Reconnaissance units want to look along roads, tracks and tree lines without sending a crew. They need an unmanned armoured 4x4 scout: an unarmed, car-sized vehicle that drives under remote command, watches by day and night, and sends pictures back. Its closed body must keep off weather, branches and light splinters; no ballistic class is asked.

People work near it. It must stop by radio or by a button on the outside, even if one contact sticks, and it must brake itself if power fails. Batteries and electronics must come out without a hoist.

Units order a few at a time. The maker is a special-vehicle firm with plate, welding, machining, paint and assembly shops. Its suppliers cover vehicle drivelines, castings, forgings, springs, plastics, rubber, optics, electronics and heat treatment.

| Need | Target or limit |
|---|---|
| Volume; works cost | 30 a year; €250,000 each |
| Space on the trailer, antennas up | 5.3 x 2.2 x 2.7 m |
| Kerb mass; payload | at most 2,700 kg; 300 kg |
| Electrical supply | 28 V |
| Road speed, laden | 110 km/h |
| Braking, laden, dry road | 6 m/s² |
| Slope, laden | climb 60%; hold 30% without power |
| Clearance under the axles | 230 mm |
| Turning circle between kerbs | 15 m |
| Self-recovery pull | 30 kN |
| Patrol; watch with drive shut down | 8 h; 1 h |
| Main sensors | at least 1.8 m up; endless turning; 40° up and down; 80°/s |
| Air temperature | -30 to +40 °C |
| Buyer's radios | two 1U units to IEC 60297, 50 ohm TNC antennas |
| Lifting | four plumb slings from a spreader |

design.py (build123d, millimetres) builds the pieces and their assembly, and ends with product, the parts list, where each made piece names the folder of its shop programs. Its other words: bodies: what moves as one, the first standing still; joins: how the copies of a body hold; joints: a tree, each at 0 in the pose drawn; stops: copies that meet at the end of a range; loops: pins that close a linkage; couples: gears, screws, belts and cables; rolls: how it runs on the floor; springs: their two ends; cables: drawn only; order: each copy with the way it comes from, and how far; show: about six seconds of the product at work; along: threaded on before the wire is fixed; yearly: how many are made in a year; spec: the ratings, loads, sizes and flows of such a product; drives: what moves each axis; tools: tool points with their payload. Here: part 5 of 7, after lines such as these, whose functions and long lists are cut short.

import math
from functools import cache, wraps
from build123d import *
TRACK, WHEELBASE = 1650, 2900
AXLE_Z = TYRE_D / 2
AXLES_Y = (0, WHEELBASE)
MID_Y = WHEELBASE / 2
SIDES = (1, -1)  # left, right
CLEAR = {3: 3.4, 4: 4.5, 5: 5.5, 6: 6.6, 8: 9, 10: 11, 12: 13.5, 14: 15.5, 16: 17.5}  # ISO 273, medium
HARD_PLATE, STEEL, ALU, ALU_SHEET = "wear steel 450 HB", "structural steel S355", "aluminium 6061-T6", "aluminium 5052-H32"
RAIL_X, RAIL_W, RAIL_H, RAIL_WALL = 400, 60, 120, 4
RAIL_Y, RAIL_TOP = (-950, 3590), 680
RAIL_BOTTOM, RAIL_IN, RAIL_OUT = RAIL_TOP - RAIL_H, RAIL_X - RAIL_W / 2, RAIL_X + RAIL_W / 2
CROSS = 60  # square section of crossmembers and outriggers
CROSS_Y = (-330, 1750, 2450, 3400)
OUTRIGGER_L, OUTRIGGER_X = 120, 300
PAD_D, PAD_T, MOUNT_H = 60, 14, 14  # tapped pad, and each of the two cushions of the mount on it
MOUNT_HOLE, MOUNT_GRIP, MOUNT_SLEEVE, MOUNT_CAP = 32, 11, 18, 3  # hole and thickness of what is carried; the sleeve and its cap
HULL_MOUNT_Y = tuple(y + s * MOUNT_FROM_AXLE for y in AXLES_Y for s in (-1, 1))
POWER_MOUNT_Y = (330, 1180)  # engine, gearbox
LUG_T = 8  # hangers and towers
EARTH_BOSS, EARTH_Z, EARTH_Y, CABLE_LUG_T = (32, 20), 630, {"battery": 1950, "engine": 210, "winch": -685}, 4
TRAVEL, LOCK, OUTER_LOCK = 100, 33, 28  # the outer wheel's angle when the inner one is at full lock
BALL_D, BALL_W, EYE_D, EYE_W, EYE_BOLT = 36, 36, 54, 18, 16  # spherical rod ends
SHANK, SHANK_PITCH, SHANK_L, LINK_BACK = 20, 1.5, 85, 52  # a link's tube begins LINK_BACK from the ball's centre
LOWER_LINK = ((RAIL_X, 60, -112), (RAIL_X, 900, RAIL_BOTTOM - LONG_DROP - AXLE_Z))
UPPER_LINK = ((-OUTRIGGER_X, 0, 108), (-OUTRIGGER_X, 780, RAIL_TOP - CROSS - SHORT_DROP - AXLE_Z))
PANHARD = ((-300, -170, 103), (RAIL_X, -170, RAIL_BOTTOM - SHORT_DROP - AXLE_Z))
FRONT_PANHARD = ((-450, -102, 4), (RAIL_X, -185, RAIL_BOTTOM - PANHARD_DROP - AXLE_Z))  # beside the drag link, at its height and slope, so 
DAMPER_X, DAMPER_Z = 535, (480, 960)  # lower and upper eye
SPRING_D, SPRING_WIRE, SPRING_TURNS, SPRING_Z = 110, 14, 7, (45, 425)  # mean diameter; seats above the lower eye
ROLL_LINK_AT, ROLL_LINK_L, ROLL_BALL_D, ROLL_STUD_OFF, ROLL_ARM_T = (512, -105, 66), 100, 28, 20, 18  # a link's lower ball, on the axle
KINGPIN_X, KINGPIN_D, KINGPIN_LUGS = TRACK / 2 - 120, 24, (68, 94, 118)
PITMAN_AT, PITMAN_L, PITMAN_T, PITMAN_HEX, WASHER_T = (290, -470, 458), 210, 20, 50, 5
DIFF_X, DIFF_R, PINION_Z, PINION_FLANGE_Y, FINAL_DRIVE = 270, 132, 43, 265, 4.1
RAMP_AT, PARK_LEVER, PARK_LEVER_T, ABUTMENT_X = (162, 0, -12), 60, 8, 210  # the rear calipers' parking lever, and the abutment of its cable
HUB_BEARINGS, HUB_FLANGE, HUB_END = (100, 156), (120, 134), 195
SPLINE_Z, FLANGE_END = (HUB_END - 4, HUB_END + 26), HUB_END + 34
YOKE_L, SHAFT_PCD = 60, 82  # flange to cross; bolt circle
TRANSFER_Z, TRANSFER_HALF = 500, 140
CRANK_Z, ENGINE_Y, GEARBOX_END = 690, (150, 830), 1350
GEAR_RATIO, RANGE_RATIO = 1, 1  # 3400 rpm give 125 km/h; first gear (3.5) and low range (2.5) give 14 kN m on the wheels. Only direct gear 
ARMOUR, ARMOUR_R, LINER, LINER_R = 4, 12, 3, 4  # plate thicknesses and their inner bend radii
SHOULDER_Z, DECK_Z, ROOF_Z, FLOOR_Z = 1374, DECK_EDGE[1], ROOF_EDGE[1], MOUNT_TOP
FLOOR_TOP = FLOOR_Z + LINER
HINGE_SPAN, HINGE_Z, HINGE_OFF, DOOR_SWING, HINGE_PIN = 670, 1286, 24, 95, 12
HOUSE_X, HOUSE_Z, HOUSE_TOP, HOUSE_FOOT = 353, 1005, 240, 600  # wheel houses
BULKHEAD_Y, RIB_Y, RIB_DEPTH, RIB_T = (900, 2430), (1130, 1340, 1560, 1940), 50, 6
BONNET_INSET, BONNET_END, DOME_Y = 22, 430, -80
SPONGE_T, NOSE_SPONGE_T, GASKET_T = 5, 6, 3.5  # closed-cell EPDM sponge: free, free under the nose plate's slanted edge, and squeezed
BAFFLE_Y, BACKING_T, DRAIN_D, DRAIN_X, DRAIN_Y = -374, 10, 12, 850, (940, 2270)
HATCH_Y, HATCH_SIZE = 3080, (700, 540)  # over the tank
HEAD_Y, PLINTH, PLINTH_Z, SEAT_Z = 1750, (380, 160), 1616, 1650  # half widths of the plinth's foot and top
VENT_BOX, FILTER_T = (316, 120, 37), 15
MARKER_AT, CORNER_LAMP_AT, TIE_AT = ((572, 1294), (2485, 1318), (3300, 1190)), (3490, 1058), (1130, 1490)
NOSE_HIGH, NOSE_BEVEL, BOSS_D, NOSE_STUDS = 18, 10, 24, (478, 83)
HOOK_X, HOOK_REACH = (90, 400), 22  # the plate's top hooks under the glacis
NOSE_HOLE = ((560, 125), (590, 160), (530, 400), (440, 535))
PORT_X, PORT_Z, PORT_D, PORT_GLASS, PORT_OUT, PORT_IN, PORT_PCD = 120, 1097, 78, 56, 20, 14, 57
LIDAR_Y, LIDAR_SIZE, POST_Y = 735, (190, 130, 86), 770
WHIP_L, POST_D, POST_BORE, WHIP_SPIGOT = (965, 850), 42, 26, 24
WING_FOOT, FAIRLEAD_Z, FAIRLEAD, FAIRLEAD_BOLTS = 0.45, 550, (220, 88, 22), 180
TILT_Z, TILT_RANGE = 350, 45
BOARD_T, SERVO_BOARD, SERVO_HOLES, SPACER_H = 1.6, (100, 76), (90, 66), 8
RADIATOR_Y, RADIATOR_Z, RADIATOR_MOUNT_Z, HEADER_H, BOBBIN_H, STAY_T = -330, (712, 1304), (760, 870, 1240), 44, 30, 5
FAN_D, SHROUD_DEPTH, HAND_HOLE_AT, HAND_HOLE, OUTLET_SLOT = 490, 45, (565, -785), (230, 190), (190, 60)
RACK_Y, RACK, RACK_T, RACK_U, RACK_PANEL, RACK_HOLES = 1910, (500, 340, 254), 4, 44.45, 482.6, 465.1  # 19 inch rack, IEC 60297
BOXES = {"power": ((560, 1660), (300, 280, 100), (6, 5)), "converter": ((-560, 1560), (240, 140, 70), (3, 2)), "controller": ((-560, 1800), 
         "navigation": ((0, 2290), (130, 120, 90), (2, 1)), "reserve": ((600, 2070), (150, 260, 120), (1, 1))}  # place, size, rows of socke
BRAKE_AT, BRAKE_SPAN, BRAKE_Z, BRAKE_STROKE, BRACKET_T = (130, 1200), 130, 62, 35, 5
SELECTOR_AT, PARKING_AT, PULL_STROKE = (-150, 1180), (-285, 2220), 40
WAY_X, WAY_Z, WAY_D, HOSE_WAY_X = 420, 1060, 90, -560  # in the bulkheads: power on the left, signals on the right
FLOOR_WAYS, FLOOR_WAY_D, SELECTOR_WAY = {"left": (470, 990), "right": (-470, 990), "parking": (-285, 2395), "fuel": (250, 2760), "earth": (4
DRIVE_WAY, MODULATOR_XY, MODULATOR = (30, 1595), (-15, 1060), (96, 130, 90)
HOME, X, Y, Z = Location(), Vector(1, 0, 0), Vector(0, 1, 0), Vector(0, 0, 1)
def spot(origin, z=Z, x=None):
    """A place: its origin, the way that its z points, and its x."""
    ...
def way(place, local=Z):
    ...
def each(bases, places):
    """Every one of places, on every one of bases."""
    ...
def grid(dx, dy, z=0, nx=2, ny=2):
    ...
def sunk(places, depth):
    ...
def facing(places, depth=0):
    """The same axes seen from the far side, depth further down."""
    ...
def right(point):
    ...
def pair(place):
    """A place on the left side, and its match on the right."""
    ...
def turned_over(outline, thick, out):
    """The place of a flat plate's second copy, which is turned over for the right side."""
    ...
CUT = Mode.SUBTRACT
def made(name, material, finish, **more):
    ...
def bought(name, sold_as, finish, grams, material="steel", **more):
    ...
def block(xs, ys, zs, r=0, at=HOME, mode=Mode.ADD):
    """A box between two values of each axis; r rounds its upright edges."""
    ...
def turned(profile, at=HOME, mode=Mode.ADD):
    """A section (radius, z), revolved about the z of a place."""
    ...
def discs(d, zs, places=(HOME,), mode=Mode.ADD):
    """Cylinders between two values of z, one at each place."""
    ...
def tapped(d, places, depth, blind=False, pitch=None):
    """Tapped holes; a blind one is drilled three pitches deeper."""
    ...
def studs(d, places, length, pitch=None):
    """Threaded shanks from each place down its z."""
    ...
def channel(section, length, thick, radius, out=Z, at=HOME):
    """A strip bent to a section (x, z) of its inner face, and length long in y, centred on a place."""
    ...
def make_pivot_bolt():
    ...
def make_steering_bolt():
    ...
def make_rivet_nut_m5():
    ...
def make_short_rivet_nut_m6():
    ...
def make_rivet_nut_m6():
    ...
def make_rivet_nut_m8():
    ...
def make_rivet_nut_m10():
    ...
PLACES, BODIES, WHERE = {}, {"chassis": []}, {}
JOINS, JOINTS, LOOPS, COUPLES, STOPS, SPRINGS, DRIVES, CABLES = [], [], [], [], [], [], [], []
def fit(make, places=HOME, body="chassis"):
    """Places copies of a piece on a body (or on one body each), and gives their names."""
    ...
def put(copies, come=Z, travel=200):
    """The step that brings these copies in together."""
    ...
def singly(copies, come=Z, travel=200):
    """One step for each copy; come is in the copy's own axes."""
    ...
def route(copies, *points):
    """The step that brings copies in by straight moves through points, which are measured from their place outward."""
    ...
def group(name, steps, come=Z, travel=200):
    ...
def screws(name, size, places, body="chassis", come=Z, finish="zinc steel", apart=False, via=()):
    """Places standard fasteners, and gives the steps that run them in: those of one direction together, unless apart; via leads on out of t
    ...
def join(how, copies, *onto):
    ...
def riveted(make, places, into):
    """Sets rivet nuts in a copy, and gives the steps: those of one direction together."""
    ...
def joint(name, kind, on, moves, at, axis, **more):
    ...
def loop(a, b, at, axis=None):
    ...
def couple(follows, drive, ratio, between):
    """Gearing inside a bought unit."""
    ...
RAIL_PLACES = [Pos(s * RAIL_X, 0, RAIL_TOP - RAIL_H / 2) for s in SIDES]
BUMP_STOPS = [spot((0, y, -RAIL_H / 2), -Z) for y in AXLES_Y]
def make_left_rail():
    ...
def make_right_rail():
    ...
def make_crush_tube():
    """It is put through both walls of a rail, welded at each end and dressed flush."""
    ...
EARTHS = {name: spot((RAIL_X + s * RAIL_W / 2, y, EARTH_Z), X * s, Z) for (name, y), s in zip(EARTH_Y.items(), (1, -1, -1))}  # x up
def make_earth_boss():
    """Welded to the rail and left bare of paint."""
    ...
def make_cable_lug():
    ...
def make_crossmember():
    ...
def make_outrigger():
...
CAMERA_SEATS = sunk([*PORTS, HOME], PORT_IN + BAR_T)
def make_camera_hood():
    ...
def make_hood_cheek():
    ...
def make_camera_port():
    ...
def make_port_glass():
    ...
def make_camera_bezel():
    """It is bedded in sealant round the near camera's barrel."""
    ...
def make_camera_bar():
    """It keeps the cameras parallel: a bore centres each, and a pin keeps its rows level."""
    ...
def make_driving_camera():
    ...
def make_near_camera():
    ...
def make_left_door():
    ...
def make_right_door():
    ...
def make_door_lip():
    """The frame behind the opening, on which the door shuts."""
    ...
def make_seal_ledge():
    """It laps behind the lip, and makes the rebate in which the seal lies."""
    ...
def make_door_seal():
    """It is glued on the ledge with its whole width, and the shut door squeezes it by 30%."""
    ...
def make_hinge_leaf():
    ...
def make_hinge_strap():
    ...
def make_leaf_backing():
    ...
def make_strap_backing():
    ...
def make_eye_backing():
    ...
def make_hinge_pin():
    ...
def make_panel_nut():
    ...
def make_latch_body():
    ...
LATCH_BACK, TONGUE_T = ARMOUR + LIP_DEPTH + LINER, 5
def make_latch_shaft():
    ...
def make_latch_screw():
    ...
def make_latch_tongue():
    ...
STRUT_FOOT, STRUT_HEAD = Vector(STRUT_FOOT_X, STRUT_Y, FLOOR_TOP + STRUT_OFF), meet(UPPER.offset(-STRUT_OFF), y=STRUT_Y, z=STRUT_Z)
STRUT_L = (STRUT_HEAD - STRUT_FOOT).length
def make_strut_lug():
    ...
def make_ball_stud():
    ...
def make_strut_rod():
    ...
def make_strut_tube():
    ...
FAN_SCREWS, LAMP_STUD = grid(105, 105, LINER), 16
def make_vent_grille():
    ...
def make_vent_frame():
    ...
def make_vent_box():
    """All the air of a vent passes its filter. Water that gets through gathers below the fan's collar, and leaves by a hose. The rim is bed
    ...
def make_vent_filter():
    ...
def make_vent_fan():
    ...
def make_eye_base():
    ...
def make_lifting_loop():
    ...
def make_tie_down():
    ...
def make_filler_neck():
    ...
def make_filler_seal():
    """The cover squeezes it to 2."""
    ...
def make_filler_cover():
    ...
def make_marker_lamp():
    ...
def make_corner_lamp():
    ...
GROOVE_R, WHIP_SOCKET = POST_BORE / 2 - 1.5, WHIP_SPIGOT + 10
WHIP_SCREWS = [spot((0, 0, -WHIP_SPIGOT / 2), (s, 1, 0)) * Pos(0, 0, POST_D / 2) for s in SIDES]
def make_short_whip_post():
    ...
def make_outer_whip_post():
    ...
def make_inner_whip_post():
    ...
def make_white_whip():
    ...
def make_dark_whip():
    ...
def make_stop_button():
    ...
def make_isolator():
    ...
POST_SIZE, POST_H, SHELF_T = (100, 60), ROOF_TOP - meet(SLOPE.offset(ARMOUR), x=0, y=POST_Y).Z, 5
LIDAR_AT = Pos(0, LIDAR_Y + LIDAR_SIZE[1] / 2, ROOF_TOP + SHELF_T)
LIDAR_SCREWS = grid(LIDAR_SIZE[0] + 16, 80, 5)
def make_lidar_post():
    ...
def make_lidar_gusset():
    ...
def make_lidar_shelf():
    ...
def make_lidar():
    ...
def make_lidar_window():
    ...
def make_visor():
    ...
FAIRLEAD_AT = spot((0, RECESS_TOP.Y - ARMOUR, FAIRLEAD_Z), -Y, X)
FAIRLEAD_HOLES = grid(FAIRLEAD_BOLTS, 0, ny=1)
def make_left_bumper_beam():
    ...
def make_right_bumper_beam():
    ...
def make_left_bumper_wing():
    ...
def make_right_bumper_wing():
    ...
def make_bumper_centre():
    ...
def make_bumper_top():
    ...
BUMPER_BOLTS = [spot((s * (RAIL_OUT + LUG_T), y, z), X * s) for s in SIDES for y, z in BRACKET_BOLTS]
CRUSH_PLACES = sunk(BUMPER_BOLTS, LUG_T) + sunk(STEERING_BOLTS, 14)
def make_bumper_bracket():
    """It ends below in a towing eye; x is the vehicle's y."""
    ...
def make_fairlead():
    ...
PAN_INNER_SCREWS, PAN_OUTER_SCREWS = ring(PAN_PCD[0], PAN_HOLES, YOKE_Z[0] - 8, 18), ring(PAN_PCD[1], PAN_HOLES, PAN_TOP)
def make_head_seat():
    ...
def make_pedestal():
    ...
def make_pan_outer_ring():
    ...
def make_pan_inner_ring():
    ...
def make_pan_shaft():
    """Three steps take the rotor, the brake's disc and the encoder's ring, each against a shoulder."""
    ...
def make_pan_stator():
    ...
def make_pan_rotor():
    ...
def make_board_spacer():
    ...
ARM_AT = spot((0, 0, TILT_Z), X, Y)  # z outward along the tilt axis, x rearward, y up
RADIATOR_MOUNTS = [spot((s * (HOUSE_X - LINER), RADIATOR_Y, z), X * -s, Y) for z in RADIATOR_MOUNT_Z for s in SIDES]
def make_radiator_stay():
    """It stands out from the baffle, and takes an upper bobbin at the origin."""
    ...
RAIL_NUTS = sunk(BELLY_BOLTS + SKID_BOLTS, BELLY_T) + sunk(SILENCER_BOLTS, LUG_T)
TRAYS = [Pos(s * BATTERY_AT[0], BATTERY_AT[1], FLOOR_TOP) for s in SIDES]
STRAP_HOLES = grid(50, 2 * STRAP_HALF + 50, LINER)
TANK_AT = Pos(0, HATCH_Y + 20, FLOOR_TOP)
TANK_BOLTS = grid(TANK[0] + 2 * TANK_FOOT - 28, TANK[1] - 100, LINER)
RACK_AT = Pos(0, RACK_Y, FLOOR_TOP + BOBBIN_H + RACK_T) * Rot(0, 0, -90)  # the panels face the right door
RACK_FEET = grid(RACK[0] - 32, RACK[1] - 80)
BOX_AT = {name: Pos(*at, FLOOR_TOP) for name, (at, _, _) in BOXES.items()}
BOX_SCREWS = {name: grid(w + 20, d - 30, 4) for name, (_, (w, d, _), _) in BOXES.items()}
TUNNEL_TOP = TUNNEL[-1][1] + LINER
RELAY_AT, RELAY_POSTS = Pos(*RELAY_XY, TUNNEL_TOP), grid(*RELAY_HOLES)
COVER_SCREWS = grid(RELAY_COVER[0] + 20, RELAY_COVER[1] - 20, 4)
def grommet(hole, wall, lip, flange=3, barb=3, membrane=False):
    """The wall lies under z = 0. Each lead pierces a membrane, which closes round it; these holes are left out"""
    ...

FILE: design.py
@bought("Bulkhead grommet", "multi-cable membrane grommet IP65 for a 90 hole in 3 mm", "black rubber", 20, "rubber EPDM")
def make_bulkhead_grommet():
    return grommet(WAY_D, LINER, 4, membrane=True)


@bought("Floor grommet", "multi-cable membrane grommet IP65 for a 50 hole in 3 mm", "black rubber", 7, "rubber EPDM")
def make_floor_grommet():
    return grommet(FLOOR_WAY_D, LINER, 3, membrane=True)


@bought("Drain valve", "one-way slit drain grommet for a 12 hole in 3 mm", "black rubber", 1, "rubber EPDM")
def make_drain_valve():
    return grommet(DRAIN_D, LINER, 2, 2, 1, True)


@bought("Roof grommet", "sealing cable grommet for a 20 hole in 4 mm", "black rubber", 3, "rubber EPDM")
def make_roof_grommet():
    return grommet(LEAD_WAY_D, ARMOUR, 6.5, barb=1)


@bought("Whip grommet", "slit cable grommet for a 20 hole in 4 mm", "black rubber", 2, "rubber EPDM")
def make_whip_grommet():
    """It is laid round the lead once the plug has passed, and pushed home down the bore of the post."""
    return grommet(WHIP_WAY_D, ARMOUR, 6.5, 1, 1)


# ======================================== By-wire actuators ========================================
BRAKE_DRIVE = "electric cylinder with brushless motor 28 V 600 W, ball screw and CAN driver with run input, 4.5 kN, stroke 35"
MASTER, PULLER = "tandem master cylinder 25.4 with reservoir and pressure sensor", "spring-return cable actuator with gear motor 12 V 120 W and position sensor, 1.5 kN, stroke 40"
BRAKE_BASE = Pos(*BRAKE_AT, TUNNEL_TOP)
BRAKE_AXIS = BRAKE_BASE * spot((0, 0, BRAKE_Z), -Y, X)  # z is the way that the rod pushes
BRAKE_FACE = BRAKE_SPAN / 2 + BRACKET_T
BRAKE_FEET, CYLINDER_BOLTS, MASTER_BOLTS = grid(70, 70, BRACKET_T), grid(54, 54, -BRAKE_SPAN / 2), facing(grid(64, 0, BRAKE_SPAN / 2, ny=1))
MASTER_PORTS = [spot((-22, 0, BRAKE_FACE + z), -X) for z in (150, 130)]
BRACKET_W, BRACKET_H, BRAKE_PILOT = 100, BRAKE_Z + 42, 32


@made("Brake bracket", STEEL, "zinc steel")
def make_brake_bracket():
    axis = BRAKE_BASE.inverse() * BRAKE_AXIS
    with BuildPart() as part:
        channel(mirrored([(BRAKE_SPAN / 2, BRACKET_H), (BRAKE_SPAN / 2, BRACKET_T)]), BRACKET_W, BRACKET_T, 8, X, Rot(0, 0, 90))
        discs(BRAKE_PILOT, (-BRAKE_FACE, BRAKE_FACE), [axis], CUT)
        discs(CLEAR[8], (0, -BRACKET_T), each(axis, CYLINDER_BOLTS + MASTER_BOLTS), CUT)
        discs(CLEAR[8], (BRAKE_SPAN, BRAKE_SPAN + BRACKET_T), each(axis, CYLINDER_BOLTS), CUT)  # for a straight key
        discs(CLEAR[6], (0, -BRACKET_T), BRAKE_FEET, CUT)
    return part.part


@made("Bracket side", STEEL, "zinc steel")
def make_bracket_side():
    """Two of them tie the bracket's uprights together at the height of the push, which leaves 145 MPa in the uprights at 4.5 kN."""
    with BuildPart() as part:
        block((-BRAKE_FACE - 6, BRAKE_FACE + 6), (14, BRACKET_H), (-BRACKET_T / 2, BRACKET_T / 2), 3)
    return part.part


@bought("Brake actuator", BRAKE_DRIVE, "#55585c paint", 5200, "aluminium")
def make_brake_actuator():
    a = -BRAKE_FACE
    with BuildPart() as part:
        block((-38, 38), (-38, 38), (a - 140, a), 8)
        turned([(0, a - 140), (44, a - 140), (44, a - 270), (36, a - 280), (0, a - 280)])
        discs(BRAKE_PILOT - 0.3, (a, a + 4))
        discs(20.1, (a + 4, a - 40), mode=CUT)
        discs(40.1, (a - 40, a - 70 - BRAKE_STROKE), mode=CUT)
        tapped(8, sunk(CYLINDER_BOLTS, BRACKET_T), 18)
    return part.part


@bought("Brake rod", BRAKE_DRIVE, "chrome", 650)
def make_brake_rod():
    nut = -BRAKE_FACE - 70 - BRAKE_STROKE
    with BuildPart() as part:
        turned([(0, nut), (20, nut), (20, nut + 30), (10, nut + 30), (10, 0), (0, 0)])
        tapped(10, [HOME], 20)
    return part.part


@bought("Master cylinder", MASTER, "aluminium", 1500, "aluminium")
def make_master_cylinder():
    a = BRAKE_FACE
    with BuildPart() as part:
        block((-44, 44), (-26, 26), (a, a + 14), 14)
        discs(44, (a, a + 170))
        block((-30, 30), (18, 76), (a + 40, a + 120), 10)
        discs(BRAKE_PILOT - 0.3, (a - 4, a))
        discs(20, (a - 4, a + 20), mode=CUT)
        discs(25.5, (a + 20, a + 100 + BRAKE_STROKE), mode=CUT)
        tapped(8, sunk(MASTER_BOLTS, BRACKET_T), 14)
    return part.part


@bought("Master piston", MASTER, "steel", 200)
def make_master_piston():
    """Its return spring keeps it against the push rod, and is left out"""
    a = BRAKE_FACE
    with BuildPart() as part:
        turned([(0, a + 40), (8, a + 40), (9, a + 20), (12.7, a + 20), (12.7, a + 100), (0, a + 100)])
    return part.part


@bought("Push rod", MASTER, "steel", 100)
def make_push_rod():
    """Its round nose has 2 of play each way in the piston's cup, so that it passes no side load."""
    with BuildPart() as part:
        discs(12, (0, BRAKE_FACE + 40))
        fillet(part.edges().sort_by(Axis.Z)[-1], 4)
        studs(10, [HOME], 16)
    return part.part


MODULATOR_AT, MODULATOR_SCREWS = Pos(*MODULATOR_XY, TUNNEL_TOP), grid(MODULATOR[0] + 20, MODULATOR[1] - 30, 4)
WHEEL_PORTS, FEED_PORTS = each(Pos(0, -20), grid(50, 24, MODULATOR[2] + 8)), each(Pos(0, -52), grid(24, 0, MODULATOR[2] + 8, ny=1))
MODULATOR_PLUGS = each(Pos(0, 34), grid(30, 24, MODULATOR[2] + 8, nx=3))  # two wheel sensors at each side; supply and CAN between them


@bought("Brake modulator", "four-channel ABS modulator with brake force distribution, 28 V 20 A, CAN", "aluminium", 2600, "aluminium")
def make_brake_modulator():
    w, d, h = MODULATOR
    with BuildPart() as part:
        block((-w / 2 - 20, w / 2 + 20), (-d / 2, d / 2), (0, 4), 6)
        block((-w / 2, w / 2), (-d / 2, d / 2), (4, h), 4)
        discs(14, (0, -8), WHEEL_PORTS + FEED_PORTS + MODULATOR_PLUGS)
        discs(CLEAR[6], (0, -4), MODULATOR_SCREWS, CUT)
    return part.part


PULLERS = {"gear selector": Pos(*SELECTOR_AT, TUNNEL_TOP), "parking brake": Pos(*PARKING_AT, FLOOR_TOP)}
PULL_AXIS, PULL_SCREWS, PULL_NOSE = spot((0, 0, 40), Y, X), grid(84, 120, 4), 124
# The spring pulls the cables, with 3.6 kN as drawn and 2.6 at the end of its stroke. The motor winds it back through a magnetic clutch, which lets go when the run signal drops.
SPRING_BRAKE = "spring-applied parking brake actuator, spring 25 N/mm, 244 free, stroke 40, with release gear motor 12 V 120 W, holding clutch 28 V 5 W and position sensor"
PARK_SCREWS, PARK_SPRING, PARK_MOTOR, PARK_CABLES = grid(100, 120, 4), (-80, 20), spot((0, -100, 102), -Y), grid(24, 0, ny=1)


@bought("Parking actuator", SPRING_BRAKE, "#55585c paint", 3600, "aluminium")
def make_parking_actuator():
    back = PARK_SPRING[0] - 10 - PULL_STROKE
    with BuildPart() as part:
        block((-60, 60), (-75, 75), (0, 4), 6)
        block((-38, 38), (back - 8, PULL_NOSE), (0, 78), 4)
        block((-26, 26), (45, PULL_NOSE - 10), (20, 78), mode=CUT)
        discs(56, (-140, 0), [PARK_MOTOR])
        discs(12.1, (45, PARK_SPRING[1]), [PULL_AXIS], CUT)
        discs(64.5, PARK_SPRING, [PULL_AXIS], CUT)
        discs(70.1, (PARK_SPRING[0], back), [PULL_AXIS], CUT)
        discs(7.5, (PULL_NOSE - 10, PULL_NOSE), each(PULL_AXIS, PARK_CABLES), CUT)
        discs(CLEAR[6], (0, -4), PARK_SCREWS, CUT)
    return part.part


@bought("Parking rod", SPRING_BRAKE, "chrome", 480)
def make_parking_rod():
    """The spring's plate at one end, and the bar that shares the pull between the two cables at the other."""
    with BuildPart() as part:
        turned([(0, PARK_SPRING[0] - 10), (35, PARK_SPRING[0] - 10), (35, PARK_SPRING[0]), (6, PARK_SPRING[0]), (6, 90), (0, 90)], PULL_AXIS)
        block((-20, 20), (-8, 8), (90, 100), at=PULL_AXIS)
    return part.part


@bought("Parking spring", SPRING_BRAKE, "blackened steel", 680, "spring steel")
def make_parking_spring():
    return coil(55, 8, 10, PARK_SPRING[1] - PARK_SPRING[0])


@bought("Cable actuator", PULLER, "#55585c paint", 2400, "aluminium")
def make_cable_actuator():
    with BuildPart() as part:
        block((-52, 52), (-75, 75), (0, 4), 6)
        block((-30, 30), (-75, PULL_NOSE), (4, 66), 4)
        block((-30, 30), (40, PULL_NOSE - 10), (20, 66), mode=CUT)
        discs(56, (-75, -125), [PULL_AXIS])
        discs(12.1, (40, 20), [PULL_AXIS], CUT)
        discs(30.1, (20, -PULL_STROKE), [PULL_AXIS], CUT)
        discs(7.5, (PULL_NOSE - 10, PULL_NOSE), [PULL_AXIS], CUT)
        discs(CLEAR[6], (0, -4), PULL_SCREWS, CUT)
    return part.part


@bought("Actuator rod", PULLER, "chrome", 180)
def make_actuator_rod():
    with BuildPart() as part:
        turned([(0, 0), (15, 0), (15, 20), (6, 20), (6, 100), (0, 100)], PULL_AXIS)
    return part.part


RACK_BOLTS = each(RACK_AT * Pos(0, 0, -RACK_T - BOBBIN_H), RACK_FEET)
FLOOR_BOLTS = RACK_BOLTS + sunk(each(TRAYS, STRAP_HOLES) + each(TANK_AT, TANK_BOLTS), LINER)
FLOOR_NUTS = sunk([p for name in BOXES for p in each(BOX_AT[name], BOX_SCREWS[name])] + each(PULLERS["parking brake"], PARK_SCREWS), 4)
TUNNEL_NUTS = sunk(each(PULLERS["gear selector"], PULL_SCREWS), 4) + sunk(each(BRAKE_BASE, BRAKE_FEET), BRACKET_T) + sunk(each(RELAY_AT, COVER_SCREWS) + each(MODULATOR_AT, MODULATOR_SCREWS), 4)


# ======================================== Layout: frame ========================================
ENDS = (("front", 1, 0), ("rear", -1, WHEELBASE))  # name, the way to the middle, y of the axle
HANDS = (("left", 1), ("right", -1))


def of_axle(point, inward, y):
    return Vector(point[0], y + inward * point[1], AXLE_Z + point[2])


def either_side(point, axis, x):
    """The two lugs of a clevis. They are welded on a jig that holds them 0.3 wider than the ball, and the bolt draws them up."""
    return [spot(Vector(point) + axis * s * (BALL_W + LUG_T) / 2, axis, x) for s in SIDES]


rails = fit(make_left_rail, RAIL_PLACES[0]) + fit(make_right_rail, RAIL_PLACES[1])
crossmembers = fit(make_crossmember, [Pos(0, y, RAIL_TOP - CROSS / 2) for y in CROSS_Y])
join("weld", crossmembers, rails)  # all frame welds are MAG fillets
frame_steps = put(rails[:1]) + singly(crossmembers) + put(rails[1:], -X)
for side, copy in zip(SIDES, rails):
    bosses = fit(make_crush_tube, on_side(side, CRUSH_PLACES)) + fit(make_earth_boss, on_side(side, EARTHS.values()))
    join("weld", bosses, [copy])
    frame_steps += singly(bosses, Z, 80)
PAD_AT = [(s, s * RAIL_X, y) for y in HULL_MOUNT_Y for s in SIDES]
carriers = [rails[s < 0] for s, _, _ in PAD_AT]
for y in POWER_MOUNT_Y:
    for side in SIDES:
        carriers += fit(make_outrigger, Pos(side * (RAIL_IN - OUTRIGGER_L / 2), y, RAIL_TOP - CROSS / 2))
        join("weld", carriers[-1:], [rails[side < 0]])
        frame_steps += put(carriers[-1:])
        PAD_AT.append((side, side * OUTRIGGER_X, y))
pads = fit(make_mount_pad, [Pos(x, y, RAIL_TOP) for _, x, y in PAD_AT])
JOINS += [[pad, carrier, "weld"] for pad, carrier in zip(pads, carriers)]
frame_steps += put(pads)
for end, inward, y in ENDS:
    upper = of_axle(UPPER_LINK[1], inward, y)
    stub = fit(make_outrigger, Pos(OUTRIGGER_L / 2 - RAIL_IN, upper.Y, RAIL_TOP - CROSS / 2))
    join("weld", stub, rails[1:])
    frame_steps += put(stub)
    make, eye_at = (make_panhard_hanger, FRONT_PANHARD[1]) if inward > 0 else (make_short_hanger, PANHARD[1])
    for lugs, onto in ((fit(make_short_hanger, either_side(upper, X, Y)), stub), (fit(make, either_side(of_axle(eye_at, inward, y), Y, -X)), rails[:1]),
                       *((fit(make_long_hanger, either_side(of_axle((s * RAIL_X, *LOWER_LINK[1][1:]), inward, y), X, Y)), [rails[s < 0]]) for s in SIDES)):
        join("weld", lugs, onto)
        frame_steps += singly(lugs, -Y)
    for side in SIDES:
        towers = fit(make_spring_tower, either_side((side * DAMPER_X, y, DAMPER_Z[1]), Y * -side, X * side))
        join("weld", towers, [rails[side < 0]])
        frame_steps += singly(towers, Y)

# ======================================== Layout: running gear ========================================
gear_steps = []
for copy, place, side in zip(rails, RAIL_PLACES, SIDES):
    pad = fit(make_floor_pad, Pos(side * RAIL_X, 0))
    join("glue", pad, [copy])
    gear_steps += riveted(make_rivet_nut_m8, on_side(side, RAIL_NUTS), [copy]) + riveted(make_rivet_nut_m10, each(place, BUMP_STOPS) + on_side(side, ROLL_BEARING_NUTS), [copy]) + put(pad, Z, 40)
gear_steps += put(fit(make_bump_stop, each(RAIL_PLACES, BUMP_STOPS)), -Z, 40)
earth_faces = sunk(EARTHS.values(), -EARTH_BOSS[1])
gear_steps += singly(fit(make_cable_lug, earth_faces), Z, 30) + screws("Earth bolt", "ISO4017 M10x20", sunk(earth_faces, -CABLE_LUG_T), finish="stainless steel", apart=True)
ROLL_BODIES, hubs = ["anti-roll bar", "right anti-roll arm"], each(ROLL_BAR_AT, ROLL_HUBS)
roll_bar = fit(make_anti_roll_bar, ROLL_BAR_AT, ROLL_BODIES[0]) + fit(make_anti_roll_arm, hubs, ROLL_BODIES) + fit(make_anti_roll_bearing, ROLL_BEARINGS)
joint("anti-roll bar", "hinge", "chassis", ROLL_BODIES[0], ROLL_BEARINGS[0].position, X)
joint("anti-roll bar twist", "hinge", *ROLL_BODIES, hubs[1].position, X, flexes=roll_bar[0])
gear_steps += put(roll_bar, -Z) + screws("Anti-roll bearing bolt", "ISO4017 M10x30", each(ROLL_BEARINGS, ROLL_BEARING_BOLTS))
gear_steps += screws("Anti-roll arm bolt", "ISO4017 M10x20", sunk(hubs, -ROLL_HUB_W), ROLL_BODIES[0])
wheel_steps = []


def pivot(point, axis, body, via=(), nut_first=False):
    """The bolt and nut through a ball and its two lugs. Where room is short, the nut is held in place from below."""
    grip = BALL_W / 2 + LUG_T
    bolt, nut = singly(fit(make_pivot_bolt, spot(point + axis * grip, axis), body), Z, 85), screws("Pivot nut", "ISO7040 M16", [spot(point - axis * grip, -axis)], body, via=via)
    return put(nut[0]["put"], -Z, 100) + bolt if nut_first else bolt + nut


def rod(name, make, a, b, on, to, axis, come, travel=250):
    """A link with its two rod ends: it hangs on one body at a, and closes a loop with another at b."""
    run = (b - a).normalized()
    across = (axis - run * axis.dot(run)).normalized()
    back = ((b - a).length - round((b - a).length - 2 * LINK_BACK)) / 2
    steps = put(fit(make, spot(a + run * back, run, across), name))
    for point, inward, body in ((a, run, on), (b, -run, to)):
        end = fit(make_rod_end, spot(point, inward, across), name) + fit(make_rod_end_ball, spot(point, axis), body)
        nut = screws("Jam nut", "ISO4035 M20x1.5", [spot(point + inward * back, -inward)], name, -Z)[0]["put"]
        steps += group(f"{end[0]} with nut", put(end) + put(nut, inward, 70), -inward, 60)
    return group(name, steps, come, travel)


def linkage(name, make, a, b, on, to, axis, come, travel=250):
    joint(name, "ball", on, name, a, b - a)
    loop(name, to, b)
    return rod(name, make, a, b, on, to, axis, come, travel)


AXLE_PARTS = {"front": (make_front_axle_housing, make_front_pinion, make_front_crown_wheel, make_front_left_half_shaft, make_front_right_half_shaft),
              "rear": (make_rear_axle_housing, make_rear_pinion, make_rear_crown_wheel, make_rear_left_half_shaft, make_rear_right_half_shaft)}
RIDE = {f"{end} {hand} suspension": 0 for end, _, _ in ENDS for hand, _ in HANDS}
TYRES, PARK_LEVERS = [], {}

for end, inward, y in ENDS:
    axle, centre, (housing, small, crown, *halves) = f"{end} axle", Pos(0, y, AXLE_Z), AXLE_PARTS[end]
    pinion_place = spot(of_axle(tuple(PINION.position), inward, y), Y * inward, X)
    unit = fit(housing, centre, axle) + fit(small, pinion_place, f"{end} pinion") + fit(crown, centre * Pos(DIFF_X, 0, 0) * ALONG_X, f"{end} crown wheel")
    upper = [of_axle(p, inward, y) for p in UPPER_LINK]
    joint(f"{end} upper link", "ball", "chassis", f"{end} upper link", upper[1], upper[0] - upper[1])
    joint(axle, "ball", f"{end} upper link", axle, upper[0], X)
    joint(f"{end} pinion", "hinge", axle, f"{end} pinion", pinion_place.position, Y, after=RIDE)
    joint(f"{end} crown wheel", "hinge", axle, f"{end} crown wheel", (DIFF_X, y, AXLE_Z), X)
    couple(f"{end} crown wheel", f"{end} pinion", 1 / FINAL_DRIVE, [unit[2], unit[1]])
    hub_steps = []
    for (hand, side), half in zip(HANDS, halves):
        turning, holder, at = f"{end} {hand} wheel", axle, spot((side * KINGPIN_X, y, AXLE_Z), X * side, Y * inward)
        shaft = f"{hand} half-shaft" if inward > 0 else turning
        unit += fit(half, centre, shaft)
        joint(shaft, "hinge", axle, shaft, (side * DAMPER_X, y, AXLE_Z), X)
        couple(shaft, f"{end} crown wheel", 1, [unit[-1], unit[2]])  # the differential lets the wheels run apart in a bend; here it is locked
        if inward > 0:
            holder = f"{hand} knuckle"
            unit += fit(make_left_knuckle if side > 0 else make_right_knuckle, Pos(at.position), holder) + fit(make_stub_shaft, at, turning)
            joint(f"{hand} steering", "hinge", axle, holder, at.position, way(KINGPINS[side < 0]), **({"range": [-LOCK, OUTER_LOCK], "after": RIDE} if side < 0 else {}))
            joint(turning, "hinge", holder, turning, at.position + X * side * WHEEL_MID, X)
            couple(turning, shaft, 1, [unit[-1], unit[-3]])
        races = [at * Pos(0, 0, HUB_BEARINGS[0]), at * spot((0, 0, HUB_BEARINGS[1] + BEARING_W), -Z)]
        hub = (fit(make_spindle, at, holder) + fit(make_bearing_cone, races, holder) + fit(make_spindle_nut, at * Pos(0, 0, HUB_BEARINGS[1] + BEARING_W), holder) + fit(make_bearing_cup, races, turning)
               + fit(make_hub_seal, at * Pos(0, 0, 90), turning) + fit(make_speed_ring, at, turning) + fit(make_hub, at, turning))
        hub_steps += put(hub, way(at))
        for bolt in each(at, SPINDLE_BOLTS):
            off = bolt.position - at.position
            hub_steps += screws("Spindle bolt", "ISO4762 M12x30", [bolt], holder, via=[Vector(0, math.copysign(130, off.Y), 90 * (off.Y > 0 > off.Z + 1))])
        hub_steps += singly(fit(make_drive_flange, at, turning)) + screws("Drive flange bolt", "ISO4762 M8x30", each(at, DRIVE_BOLTS), turning, finish="blackened steel")
        hub_steps += screws("Shaft end bolt", "ISO4017 M10x25", [at * Pos(0, 0, FLANGE_END)], turning, finish="blackened steel")
        caliper = fit(make_caliper if inward > 0 else make_left_rear_caliper if side > 0 else make_right_rear_caliper, at, holder)
        if inward < 0:
            caliper += fit(make_parking_lever, at * Pos(RAMP_AT) * Rot(0, 0, side * (90 + PARK_SWING / 2)), f"{hand} parking lever")
            joint(f"{hand} parking lever", "hinge", axle, f"{hand} parking lever", WHERE[caliper[1]].position, -X)
            PARK_LEVERS[hand] = caliper[1]
        hub_steps += singly(fit(make_brake_disc, at, turning)) + put(caliper, way(at, X)) + screws("Caliper bolt", "ISO4017 M12x30", each(at, CALIPER_BOLTS), holder)
        rim, tyre = fit(make_rim, at, turning), fit(make_tyre, at * Pos(0, 0, WHEEL_MID), turning)
        TYRES.append([turning, *tyre])
        join("press", tyre, rim)  # the beads are stretched onto the rim's seats and held there by the air; the valve is left out
        wheel_steps += group(turning, put(rim) + put(tyre, way(at), 300), way(at), 400) + put(fit(make_wheel_nut, each(at, WHEEL_STUDS), turning), way(at), 40)
    tower_steps = []
    for hand, side in HANDS:
        name, foot = f"{end} {hand} damper", Pos(side * DAMPER_X, y, DAMPER_Z[0])
        low, high = (foot.position + Z * h for h in (0, DAMPER_L))
        damper = (fit(make_damper_body, foot, name) + fit(make_damper_rod, foot, name + " rod") + fit(make_coil_spring, foot * Pos(0, 0, SPRING_Z[0]), name)
                  + fit(make_damper_ball, [spot(high, Y), spot(low, Y)], ["chassis", axle]) + fit(make_jounce_bumper, foot, name + " rod"))
        hub_steps += put(damper) + pivot(low, Y * -inward, axle)
        tower_steps += pivot(high, Y * -inward, "chassis")
        joint(name, "ball", "chassis", name, high, Z)
        joint(f"{end} {hand} suspension", "slide", name, name + " rod", low + Z * PISTON_Z[0], Z, range=[-TRAVEL, TRAVEL])
        loop(name + " rod", axle, low)
        STOPS += [{"joint": f"{end} {hand} suspension", "at": at, "between": [damper[0], other]} for at, other in ((-TRAVEL, damper[1]), (TRAVEL, damper[-1]))]
        SPRINGS.append({"copy": damper[2], "from": [name + " rod", list(low + Z * SPRING_Z[0])], "to": [name, list(low + Z * SPRING_Z[1])]})
    gear_steps += group(axle, put(unit) + hub_steps, -Z, 700) + tower_steps
    gear_steps += rod(f"{end} upper link", make_upper_link, upper[1], upper[0], "chassis", axle, X, (0, inward, -0.35)) + pivot(upper[1], X, "chassis")
    gear_steps += pivot(upper[0], X, axle, [Y * inward * 150, Y * inward * 150 - Z * 500])
    panhard = [of_axle(p, inward, y) for p in (FRONT_PANHARD if inward > 0 else PANHARD)]
    gear_steps += linkage(f"{end} Panhard rod", make_front_panhard_rod if inward > 0 else make_panhard_rod, panhard[1], panhard[0], "chassis", axle, Y, -Z)
    gear_steps += pivot(panhard[1], Y * -inward, "chassis") + pivot(panhard[0], Y * -inward, axle, nut_first=inward > 0)
    for hand, side in HANDS:
        lower = [of_axle((side * p[0], *p[1:]), inward, y) for p in LOWER_LINK]
        gear_steps += linkage(f"{end} {hand} lower link", make_lower_link, lower[1], lower[0], "chassis", axle, X, -Z) + pivot(lower[1], X * side, "chassis") + pivot(lower[0], X * side, axle)

steering = fit(make_steering_gear, Pos(PITMAN_AT)) + fit(make_steering_shaft, Pos(PITMAN_AT), "pitman arm")
joint("steering gear", "hinge", "chassis", "pitman arm", PITMAN_AT, Z)
gear_steps += put(steering, Z, 400) + screws("Steering gear bolt", "ISO4017 M12x100", STEERING_BOLTS, apart=True) + screws("Lock nut M12", "ISO7040 M12", facing(STEERING_BOLTS, 14 + RAIL_W))
gear_steps += put(fit(make_pitman_arm, Pos(PITMAN_AT), "pitman arm"), -Z, 60) + put(fit(make_pitman_washer, Pos(PITMAN_AT) * Pos(0, 0, -WASHER_T), "pitman arm"), -Z, 60)
gear_steps += screws("Pivot nut", "ISO7040 M16", facing([Pos(PITMAN_AT)], WASHER_T), "pitman arm")
drag, tie = ([of_axle(p, 1, 0) for p in ends] for ends in (DRAG_LINK, TIE_ROD))
gear_steps += linkage("drag link", make_drag_link, *drag, "pitman arm", "right knuckle", Z, -Y, 70) + linkage("tie rod", make_tie_rod, *tie, "left knuckle", "right knuckle", Z, Y, 70)
for point, up, body in zip(drag + tie, (-Z, Z, Z, Z), ("pitman arm", "right knuckle", "left knuckle", "right knuckle")):  # each shank stands in a reamed hole: 640 MPa at the gear's peak
    place = spot(point + up * BALL_W / 2, up)
    gear_steps += singly(fit(make_steering_bolt, place, body), Z, 85) + screws("Pivot nut", "ISO7040 M16", facing([place], BALL_W + PITMAN_T), body)
DRIVES.append({"joint": "steering gear", "by": steering, "rated": 2100, "peak": 3000, "speed": 24})  # 5.7 N m at 2500 rpm, 625:1, 60% efficiency

for (hand, side), body in zip(HANDS, ROLL_BODIES):
    name, low = f"{hand} anti-roll link", of_axle((side * ROLL_LINK_AT[0], *ROLL_LINK_AT[1:]), 1, 0)
    balls = [spot(low + Z * high, X * side, Z) for high in (0, ROLL_LINK_L)]
    gear_steps += put(fit(make_anti_roll_link, balls[0], name) + fit(make_anti_roll_stud, balls, ["front axle", body]), X * side, 70)
    gear_steps += screws("Anti-roll link nut", "ISO7040 M14", facing(balls, ROLL_STUD_OFF + ROLL_ARM_T), ["front axle", body])
    joint(name, "ball", body, name, balls[1].position, Z)
    loop(name, "front axle", low)

# ======================================== Layout: engine and transmission ========================================
def mounted(places, via=()):
    """The rebound cushions, sleeves and bolts of rubber mounts."""
    rise = Z * (MOUNT_STACK + 25)
    steps = [step for make, high in ((make_rebound_cushion, MOUNT_H + MOUNT_GRIP), (make_mount_sleeve, 0)) for step in route(fit(make, sunk(places, -high)), *(p + rise - Z * high for p in (Vector(), *via)))]
    return steps + screws("Hull bolt" if via else "Engine mount bolt", "ISO4017 M12x55", sunk(places, -MOUNT_STACK), via=via)


MOUNTS = [Pos(x, y, RAIL_TOP + PAD_T) for _, x, y in PAD_AT]
OUTPUTS = ["front output", "transfer output"]  # the centre differential lets the axles run apart in a bend; here it is locked
mounts = fit(make_rubber_mount, MOUNTS)
engine = fit(make_engine, CRANK) + fit(make_crankshaft, CRANK, "crankshaft")
gearbox = fit(make_gearbox, CRANK) + fit(make_torque_converter, CRANK, "crankshaft") + fit(make_gearbox_output, CRANK, "gearbox output")
gearbox += fit(make_selector_lever, SELECTOR * Rot(0, 0, PARK_SWING / 2), "selector lever")
transfer = fit(make_transfer_case, CRANK) + fit(make_transfer_input, CRANK, "gearbox output") + fit(make_transfer_idler, CRANK * Pos(IDLER), "transfer idler")
transfer += fit(make_transfer_output, CRANK * Pos(*OUTPUT, MID_Y), "transfer output")
transfer += fit(make_output_shaft, [spot((DIFF_X, MID_Y, TRANSFER_Z), Y * -inward, X) for _, inward, _ in ENDS], OUTPUTS)
power_steps = put(mounts, Z, 40) + group("power pack", put(engine) + put(gearbox, Y) + screws("Bell housing bolt", "ISO4017 M10x30", each(CRANK, BELL_BOLTS), apart=True) + put(transfer, Y)
                                         + screws("Bell housing bolt", "ISO4017 M10x30", each(CRANK, TRANSFER_BOLTS), apart=True), Z, 900)
power_steps += mounted(MOUNTS[len(HULL_BOLTS):])
joint("crankshaft", "hinge", "chassis", "crankshaft", (0, ENGINE_Y[0], CRANK_Z), Y)
joint("gearbox output", "hinge", "chassis", "gearbox output", (0, GEARBOX_END, CRANK_Z), Y)
joint("selector lever", "hinge", "chassis", "selector lever", SELECTOR.position, -X)
joint("transfer output", "hinge", "chassis", "transfer output", (DIFF_X, MID_Y, TRANSFER_Z), Y, after=RIDE)
joint("transfer idler", "hinge", "chassis", "transfer idler", (CRANK * Pos(IDLER)).position, Y)
couple("transfer idler", "transfer output", -1, [transfer[2], transfer[3]])
couple("gearbox output", "transfer idler", -RANGE_RATIO, [transfer[1], transfer[2]])
couple("crankshaft", "gearbox output", GEAR_RATIO, [gearbox[1], gearbox[2]])
joint("front output", "hinge", "chassis", "front output", (DIFF_X, MID_Y - 90, TRANSFER_Z), Y, after=RIDE)
couple("front output", "transfer output", 1, [transfer[4], transfer[3]])
for (end, inward, y), output in zip(ENDS, OUTPUTS):
    a, b = (Vector(p.X, y + inward * p.Y, p.Z) for p in PROP_ENDS)
    shaft, name = spot(a, b - a, X), f"{end} propeller shaft"
    flanges = [spot(a + Y * inward * YOKE_L, Y * -inward, X), spot(b - Y * inward * YOKE_L, Y * inward, X)]
    unit = (fit(make_flange_yoke, flanges, [output, f"{end} pinion"]) + fit(make_shaft_cross, [shaft, spot(b, b - a, X)], [f"{end} inner cross", f"{end} outer cross"])
            + fit(make_slip_yoke, shaft, f"{end} slip yoke") + fit(make_shaft_tube, shaft, name))
    power_steps += put(unit, (-0.3, 0, -1), 300)
    for flange, body in zip(flanges, (output, f"{end} pinion")):
        power_steps += screws("Shaft bolt", "ISO4017 M12x25", each(flange * Pos(0, 0, 12), SHAFT_BOLTS), body, apart=True)
    joint(f"{end} inner cross", "hinge", output, f"{end} inner cross", a, X)
    joint(f"{end} slip yoke", "hinge", f"{end} inner cross", f"{end} slip yoke", a, way(shaft, Y))
    joint(name, "slide", f"{end} slip yoke", name, a + way(shaft) * 170, b - a)
    joint(f"{end} outer cross", "hinge", name, f"{end} outer cross", b, way(shaft, Y))
    for cap in SIDES:
        loop(f"{end} outer cross", f"{end} pinion", b + X * cap * CROSS_CAP, X)
# Without power, the parking actuator's spring holds the driveline at the rear calipers.
DRIVES.append({"joint": "transfer output", "by": engine, "rated": 340 * GEAR_RATIO, "peak": 400 * GEAR_RATIO, "speed": 20400 / GEAR_RATIO, "brake": True})

# ======================================== Layout: hull ========================================
def welded(copies, *onto, come=None, travel=150):
    """Joins copies to others by MAG welds, and gives the steps that bring them in."""
    join("weld", copies, *onto)
    return singly(copies, Z, travel) if come is None else put(copies, come, travel)


floor, shelf = fit(make_floor), fit(make_nose_shelf)
hull_steps = put(floor) + riveted(make_short_rivet_nut_m6, FLOOR_NUTS, floor)
walls = [fit(maker, Pos(s * (HOUSE_X - LINER / 2), y))[0] for maker, y in zip((make_front_wheel_wall, make_rear_wheel_wall), AXLES_Y) for s in SIDES]
houses = fit(make_left_front_wheel_house) + fit(make_right_front_wheel_house) + fit(make_rear_wheel_house, [Pos(0, WHEELBASE) * Rot(0, 0, turn) for turn in (0, 180)])
hull_steps += welded(walls, floor, come=Z) + welded(shelf, walls[:2], come=-Z)
for wall, house in zip(walls, houses):
    hull_steps += welded([house], [wall], floor, shelf * (house in houses[:2]))
baffle = fit(make_radiator_baffle)
hull_steps += riveted(make_short_rivet_nut_m6, CLEANER_NUTS, houses[1:2]) + welded(baffle, walls[:2], houses[:2], travel=700)
hull_steps += welded(fit(make_radiator_stay, RADIATOR_MOUNTS[4:]), baffle, come=Y)
for k, place in enumerate(HULL_BOLTS):
    hull_steps += welded(fit(make_mount_doubler, place * Rot(0, 0, -90 if k // 2 % 2 else 90)), floor if k > 1 else shelf, [houses[2 * (k // 4) + k % 2]])
bulkheads = fit(make_front_bulkhead) + fit(make_rear_bulkhead)
tunnel = fit(make_tunnel)
hull_steps += welded(bulkheads, floor, come=Z) + welded(tunnel, floor, bulkheads[:1]) + welded(fit(make_tunnel_end), floor, tunnel) + riveted(make_short_rivet_nut_m6, TUNNEL_NUTS, tunnel)
sides, cheeks, lips, ledges = [], [], [], fit(make_seal_ledge, DOOR_TURNS)
for k, (plate_maker, cheek_maker) in enumerate(((make_left_side_plate, make_left_cheek), (make_right_side_plate, make_right_cheek))):
    out = X * SIDES[k]
    sides, cheeks, lips = sides + fit(plate_maker), cheeks + fit(cheek_maker), lips + fit(make_door_lip, DOOR_TURNS[k])
    tie = pair(flank(SHOULDER, *TIE_AT))[k]
    backings = fit(make_eye_backing, sunk(on_side(SIDES[k], EYE_SEATS), ARMOUR)) + fit(make_leaf_backing, sunk(on_side(SIDES[k], HINGES), HINGE_OFF + ARMOUR))
    hull_steps += group(sides[k], put(sides[k:]) + welded(lips[k:] + backings, sides[k:], come=-out) + welded([ledges[k]], lips[k:], come=-out) + welded(fit(make_tie_down, tie), sides[k:])
                        + (welded(fit(make_filler_neck, FILLER), sides[k:]) if k else []), out, 300)
    join("weld", sides[k:], floor, bulkheads, houses[k::2])
    hull_steps += welded(cheeks[k:], sides[k:], shelf, come=out - Y)
fascia = fit(make_fascia)
hull_steps += group("fascia", put(fascia) + welded(fit(make_lamp_sleeve, LAMPS), fascia, come=Y), -Y)
join("weld", fascia, cheeks, shelf)
glacis = fit(make_glacis)
hull_steps += welded(glacis, cheeks, come=way(NOSE)) + welded(fit(make_beak_plate), glacis, fascia, come=Z - Y) + welded(fit(make_nose_boss, each(NOSE, row(NOSE_STUDS))), glacis)
deck, tail, roof = fit(make_foredeck), fit(make_tail_plate), fit(make_roof)
hull_steps += welded(deck, sides, cheeks, glacis, baffle) + welded(tail, sides, floor, come=Y + Z)
ribs = fit(make_roof_rib, [Pos(0, y + RIB_T / 2) for y in RIB_Y])
hull_steps += [step for rib in ribs for step in welded([rib], sides, come=-Z, travel=80)] + welded(roof, ribs)
join("weld", roof, sides, deck, tail, bulkheads)
corner_plates = fit(make_corner_plate, [HOME, turned_over(CORNER_PLATE, ARMOUR, Z)])
for copy, side in zip(corner_plates, sides):
    hull_steps += welded([copy], [side], roof, deck, come=Z)
plinth, plinth_top = fit(make_plinth_half, [Pos(0, HEAD_Y) * Rot(0, 0, turn) for turn in (0, 180)]), fit(make_plinth_top, Pos(0, HEAD_Y))
join("weld", plinth[:1], plinth[1:])
hull_steps += welded(plinth, roof) + welded(plinth_top, plinth)
post = fit(make_lidar_post, Pos(0, POST_Y, ROOF_TOP))
gussets = fit(make_lidar_gusset, [spot((s * POST_SIZE[0] / 2, POST_Y - 18, ROOF_TOP), Y * -s, X * s) for s in SIDES])
hull_steps += welded(post, roof) + welded(gussets, post, come=Z) + welded(fit(make_lidar_shelf, LIDAR_AT), post, gussets, roof)
for maker, place in zip((make_short_whip_post, make_outer_whip_post, make_inner_whip_post), WHIP_POSTS):
    hull_steps += welded(fit(maker, place), tail)
STRUT_FEET, STRUT_HEADS = ([spot(p if s > 0 else right(p), -Y, (n if s > 0 else right(n)).cross(-Y)) for s in SIDES] for p, n in ((STRUT_FOOT, Z), (STRUT_HEAD, -UPPER.z_dir)))
for place in STRUT_FEET:
    hull_steps += welded(fit(make_strut_lug, place), floor, come=Z, travel=220)

# ---- Everything that is screwed to the outside of the hull
outside_steps = riveted(make_rivet_nut_m8, BONNET_NUTS, deck) + riveted(make_rivet_nut_m8, TAIL_NUTS, tail) + riveted(make_rivet_nut_m6, sunk(VISOR_SCREWS, VISOR_T), roof)
for side, flank_plate, corner, camera in zip(SIDES, sides, corner_plates, SIDE_CAMERAS):
    outside_steps += riveted(make_rivet_nut_m6, on_side(side, VENT_NUTS), [flank_plate]) + riveted(make_rivet_nut_m8, on_side(side, MARKERS + CORNER_LAMPS), [flank_plate])
    outside_steps += riveted(make_rivet_nut_m5, sunk(each(camera, CAMERA_SCREWS), 4), [corner])
for place, side in zip(LAMPS, SIDES * 2):  # from below, by the hand holes of the nose shelf
    lamp = fit(make_lamp, place) + fit(make_lamp_lens, place)
    over = Vector(side * HAND_HOLE_AT[0] - place.position.X, HAND_HOLE_AT[1] - 10 - place.position.Y)
    via = [Y * over.Y, over, over - Z * 500]
    outside_steps += route(lamp, *via) + screws("Lamp screw", "ISO4762 M4x12", each(place, LAMP_SCREWS), via=via)
nose_gasket, nose_plate = fit(make_nose_gasket, NOSE), fit(make_nose_plate, NOSE)
join("glue", nose_gasket, glacis)
hooks = fit(make_nose_hook, [NOSE * Pos(s * x, NOSE_HOLE[-1][1]) * ALONG_X for x in HOOK_X for s in SIDES])
unhooked = way(NOSE, Y) * -(HOOK_REACH + 4)
outside_steps += [*singly(nose_gasket), {"group": "nose plate", "steps": put(nose_plate) + welded(hooks, nose_plate, come=-way(NOSE))}, *route(["@nose plate"], unhooked, unhooked + way(NOSE) * 200)]
outside_steps += put(fit(make_nose_washer, each(NOSE, row(NOSE_STUDS, NOSE_FACE))), way(NOSE), 30)
outside_steps += screws("Nose screw", "ISO7380 M8x25", each(NOSE, row(NOSE_STUDS, NOSE_FACE + 7)), finish="stainless steel")
outside_steps += riveted(make_rivet_nut_m6, each(NOSE, sunk(HOOD_BOLTS, LINER)), nose_plate)
flange, hood = fit(make_camera_flange, NOSE), fit(make_camera_hood)
hood_cheeks, ports = fit(make_hood_cheek, [HOME, turned_over(HOOD_SIDE, ARMOUR, X)]), fit(make_camera_port, each(CAMERA_FACE, PORTS))
hood_steps = put(flange) + welded(hood, flange, come=way(NOSE)) + [s for c, side in zip(hood_cheeks, SIDES) for s in welded([c], flange, hood, come=X * side + way(NOSE))] + welded(ports, hood)
glasses = fit(make_port_glass, sunk(each(CAMERA_FACE, PORTS), 10 - ARMOUR - PORT_OUT))
JOINS += [[a, b, "glue"] for a, b in zip(glasses, ports)]
behind = CAMERA_FACE * Pos(0, 0, -PORT_IN - BAR_T)
hood_steps += put(glasses, -Y, 30) + put(fit(make_camera_bar, CAMERA_FACE), Y, 160) + screws("Port screw", "ISO4762 M4x16", each(each(CAMERA_FACE, PORTS), PORT_SCREWS))
hood_steps += put(fit(make_driving_camera, each(behind, PORTS)) + fit(make_near_camera, behind), Y, 160) + screws("Ear screw", "ISO4762 M4x14", each(each(CAMERA_FACE, CAMERA_SEATS), EAR_SCREWS))
hood_steps += put(fit(make_camera_bezel, CAMERA_FACE), -Y, 40) + screws("Bezel screw", "ISO7380 M4x8", each(CAMERA_FACE, BEZEL_SCREWS), finish="stainless steel")
outside_steps += group("camera housing", hood_steps, way(NOSE)) + screws("Flange screw", "ISO7380 M6x16", each(NOSE, HOOD_BOLTS), finish="stainless steel")
for k, place in enumerate(EYE_SEATS):
    base = fit(make_eye_base, place)
    outside_steps += group(f"lifting eye {k + 1}", put(base) + welded(fit(make_lifting_loop, place), base), way(place)) + screws("Eye bolt", "ISO4017 M10x25", each(place, EYE_BOLTS), finish="blackened steel")
outside_steps += singly(fit(make_marker_lamp, MARKERS) + fit(make_corner_lamp, CORNER_LAMPS + TAIL_LAMPS) + fit(make_stop_button, STOP_BUTTONS) + fit(make_isolator, ISOLATOR), Z, 70)
outside_steps += singly(fit(make_filler_seal, FILLER) + fit(make_filler_cover, FILLER * Pos(0, 0, 2)), Z, 70)

for nut in facing(STOP_BUTTONS + [ISOLATOR], ARMOUR):
    off = way(nut) * 70
    under = Vector(0, HATCH_Y, 0) - Vector(nut.position.X, nut.position.Y) + Z * off.Z
    outside_steps += route(fit(make_panel_nut, nut), off, under, under + Z * 700)
for place in SIDE_CAMERAS:
    outside_steps += put(fit(make_side_camera, place) + fit(make_side_camera_lens, place * LENS_AT), way(place)) + screws("Camera screw", "ISO7380 M5x16", each(place, CAMERA_SCREWS))
outside_steps += put(fit(make_lidar, LIDAR_AT) + fit(make_lidar_window, LIDAR_AT)) + screws("Lidar screw", "ISO7380 M5x10", each(LIDAR_AT, LIDAR_SCREWS))
outside_steps += put(fit(make_visor)) + screws("Flange screw", "ISO7380 M6x16", VISOR_SCREWS, finish="stainless steel")
outside_steps += put(fit(make_white_whip, WHIP_POSTS[0]) + fit(make_dark_whip, WHIP_POSTS[1:]), Z, 50)
outside_steps += screws("Whip screw", "ISO4762 M6x12", sunk(each(WHIP_POSTS, WHIP_SCREWS), POST_D / 2 - GROOVE_R - 12), finish="stainless steel")
outside_steps += put(fit(make_bonnet_gasket)) + group("bonnet", put(fit(make_bonnet)) + put(fit(make_satellite_antenna, Pos(0, DOME_Y, DECK_Z + 2 * ARMOUR + GASKET_T))) + screws("Dome screw", "ISO7380 M6x12", DOME_SCREWS))
outside_steps += screws("Hatch screw", "ISO7380 M8x25", BONNET_SCREWS) + singly(fit(make_hatch_gasket, HATCH) + fit(make_tank_hatch, HATCH)) + screws("Hatch screw", "ISO7380 M8x25", each(HATCH, HATCH_SCREWS))

for (hand, side), maker, lip, latch, foot, head in zip(HANDS, (make_left_door, make_right_door), lips, LATCHES, STRUT_FEET, STRUT_HEADS):
    name, hinges = f"{hand} door", on_side(side, HINGES)
    leaf = fit(maker, HOME, name)
    lock = fit(make_latch_body, latch, name) + fit(make_latch_shaft, latch, f"{hand} latch")
    run = spot(foot.position, head.position - foot.position, Y.cross(head.position - foot.position) * -1)
    strut = fit(make_strut_rod, run, f"{hand} strut rod") + fit(make_strut_tube, run, f"{hand} strut tube") + fit(make_ball_stud, [foot, head], ["chassis", name])
    door_steps = put(leaf) + welded(fit(make_strut_lug, head, name) + fit(make_strap_backing, sunk(hinges, HINGE_OFF + ARMOUR), name), leaf, come=-way(hinges[0]))
    door_steps += put(lock, way(latch), 80) + put(fit(make_panel_nut, facing([latch], ARMOUR), name), -way(latch), 40) + put(fit(make_hinge_strap, hinges, name), way(hinges[0]))
    door_steps += screws("Hinge screw", "ISO7380 M8x30", each(hinges, STRAP_BOLTS), name, finish="blackened steel")
    seal = fit(make_door_seal, DOOR_TURNS[side < 0])
    join("glue", seal, [ledges[side < 0]])
    outside_steps += put(seal, X * side, 60) + put(fit(make_hinge_leaf, hinges), way(hinges[0])) + screws("Hinge screw", "ISO7380 M8x30", each(hinges, LEAF_BOLTS), finish="blackened steel")
    outside_steps += group(name, door_steps, X * side, 300)
    pins = fit(make_hinge_pin, [h * ALONG_X for h in hinges])
    JOINS += [[pin, f"Hinge leaf-{pin.rpartition('-')[2]}", "press"] for pin in pins]
    vent = VENTS[side < 0].position
    by_vent = lambda at, rise=200: [Vector(vent.X - at.X, y, z) for y, z in ((-30, rise), (vent.Y - at.Y, rise), (vent.Y - at.Y, 900))]
    outside_steps += put(pins, Y, 140) + route(strut, Y * -30, *by_vent((foot.position + head.position) / 2, 40))
    outside_steps += route(fit(make_latch_tongue, latch, f"{hand} latch"), way(latch) * -30, *by_vent(latch.position))
    outside_steps += route(fit(make_latch_screw, facing([latch], LATCH_BACK + TONGUE_T), f"{hand} latch"), way(latch) * -25, *(way(latch) * -25 + p for p in by_vent(latch.position - way(latch) * 30)))
    joint(name, "hinge", "chassis", name, hinges[0].position, Y * -side, range=[0, DOOR_SWING], after={f"{hand} latch": 90})
    joint(f"{hand} latch", "hinge", name, f"{hand} latch", latch.position, way(latch), range=[0, 90], holds_by=lock)
    joint(f"{hand} strut rod", "ball", "chassis", f"{hand} strut rod", foot.position, way(run))
    joint(f"{hand} strut tube", "slide", f"{hand} strut rod", f"{hand} strut tube", (run * Pos(0, 0, STRUT_L - 35)).position, way(run))
    loop(f"{hand} strut tube", name, head.position)
    STOPS += [{"joint": name, "at": 0, "between": [*leaf, lip]}, {"joint": name, "at": DOOR_SWING, "between": strut[:2]}]
for (hand, _), place in zip(HANDS, VENTS):
    vent_steps = singly(fit(make_vent_box, place) + fit(make_vent_filter, place) + fit(make_vent_grille, place)) + singly(fit(make_vent_fan, place * Pos(0, 0, -VENT_BOX[2])), -Z)
    outside_steps += group(f"{hand} vent", vent_steps + screws("Fan screw", "ISO4762 M4x50", each(place, FAN_SCREWS), finish="blackened steel"), way(place))
    outside_steps += singly(fit(make_vent_frame, place)) + screws("Vent screw", "ISO7380 M6x20", each(place, VENT_SCREWS))

centre, top = fit(make_bumper_centre), fit(make_bumper_top)
bumper_steps = put(centre)
for side, beam_maker, wing_maker in zip(SIDES, (make_left_bumper_beam, make_right_bumper_beam), (make_left_bumper_wing, make_right_bumper_wing)):
    beam, wing = fit(beam_maker), fit(wing_maker)
    bumper_steps += welded(beam, centre, come=X * side - Y) + welded(wing, beam, come=X * side)
    bumper_steps += welded(fit(make_bumper_bracket, Pos(side * (RAIL_OUT + LUG_T / 2) - LUG_T / 2, 0, 0) * ALONG_X), beam, come=Y)
    join("weld", top, beam, wing)
bumper_steps += welded(top, centre) + singly(fit(make_fairlead, FAIRLEAD_AT)) + screws("Fairlead screw", "ISO4762 M10x30", sunk(each(FAIRLEAD_AT, FAIRLEAD_HOLES), 11 - FAIRLEAD[2]), finish="blackened steel")
bumper_steps += screws("Lock nut M10", "ISO7040 M10", facing(each(FAIRLEAD_AT, FAIRLEAD_HOLES), ARMOUR))
bumper_steps = (group("bumper", bumper_steps, -Y, 700) + screws("Bumper bolt", "ISO4017 M14x90", BUMPER_BOLTS) + screws("Lock nut M14", "ISO7040 M14", facing(BUMPER_BOLTS, RAIL_W + LUG_T), apart=True))

# ======================================== Layout: sensor head ========================================
HEAD = Pos(0, HEAD_Y, SEAT_Z)
TILT = HEAD * Pos(0, 0, TILT_Z)
TILT_ENDS = [HEAD * Rot(0, 0, turn) * ARM_AT for turn in (0, 180)]
STAINLESS = {"finish": "stainless steel"}


def bonded(how, copy, onto, come, travel=80, beside=()):
    """One copy that is pressed or glued into its seat; beside is the rest of its bought unit."""
    join(how, copy, onto)
    return put([*copy, *beside], come, travel)


def board(make, place, posts, body="chassis", via=()):
    """A board on its spacers."""
    spacers, card = fit(make_board_spacer, each(place, posts), body), fit(make, place * Pos(0, 0, SPACER_H), body)
    return (route(spacers, way(place) * 30, *via) + route(card, way(place) * 60, *via)
            + screws("Board screw", "ISO4762 M3x6", sunk(each(place, posts), -SPACER_H - BOARD_T), body, via=via, **STAINLESS))


head_seat = fit(make_head_seat, HEAD)
hull_steps += welded(head_seat, plinth_top)
pedestal, pan_shaft = fit(make_pedestal, HEAD), fit(make_pan_shaft, HEAD, "yoke")
pan_motor = fit(make_pan_stator, HEAD) + fit(make_pan_rotor, HEAD, "yoke")
pan_steps = put(pedestal) + put(fit(make_pan_outer_ring, HEAD) + fit(make_pan_inner_ring, HEAD, "yoke")) + screws("Pan bearing screw", "ISO4762 M5x35", each(HEAD, PAN_OUTER_SCREWS), **STAINLESS)
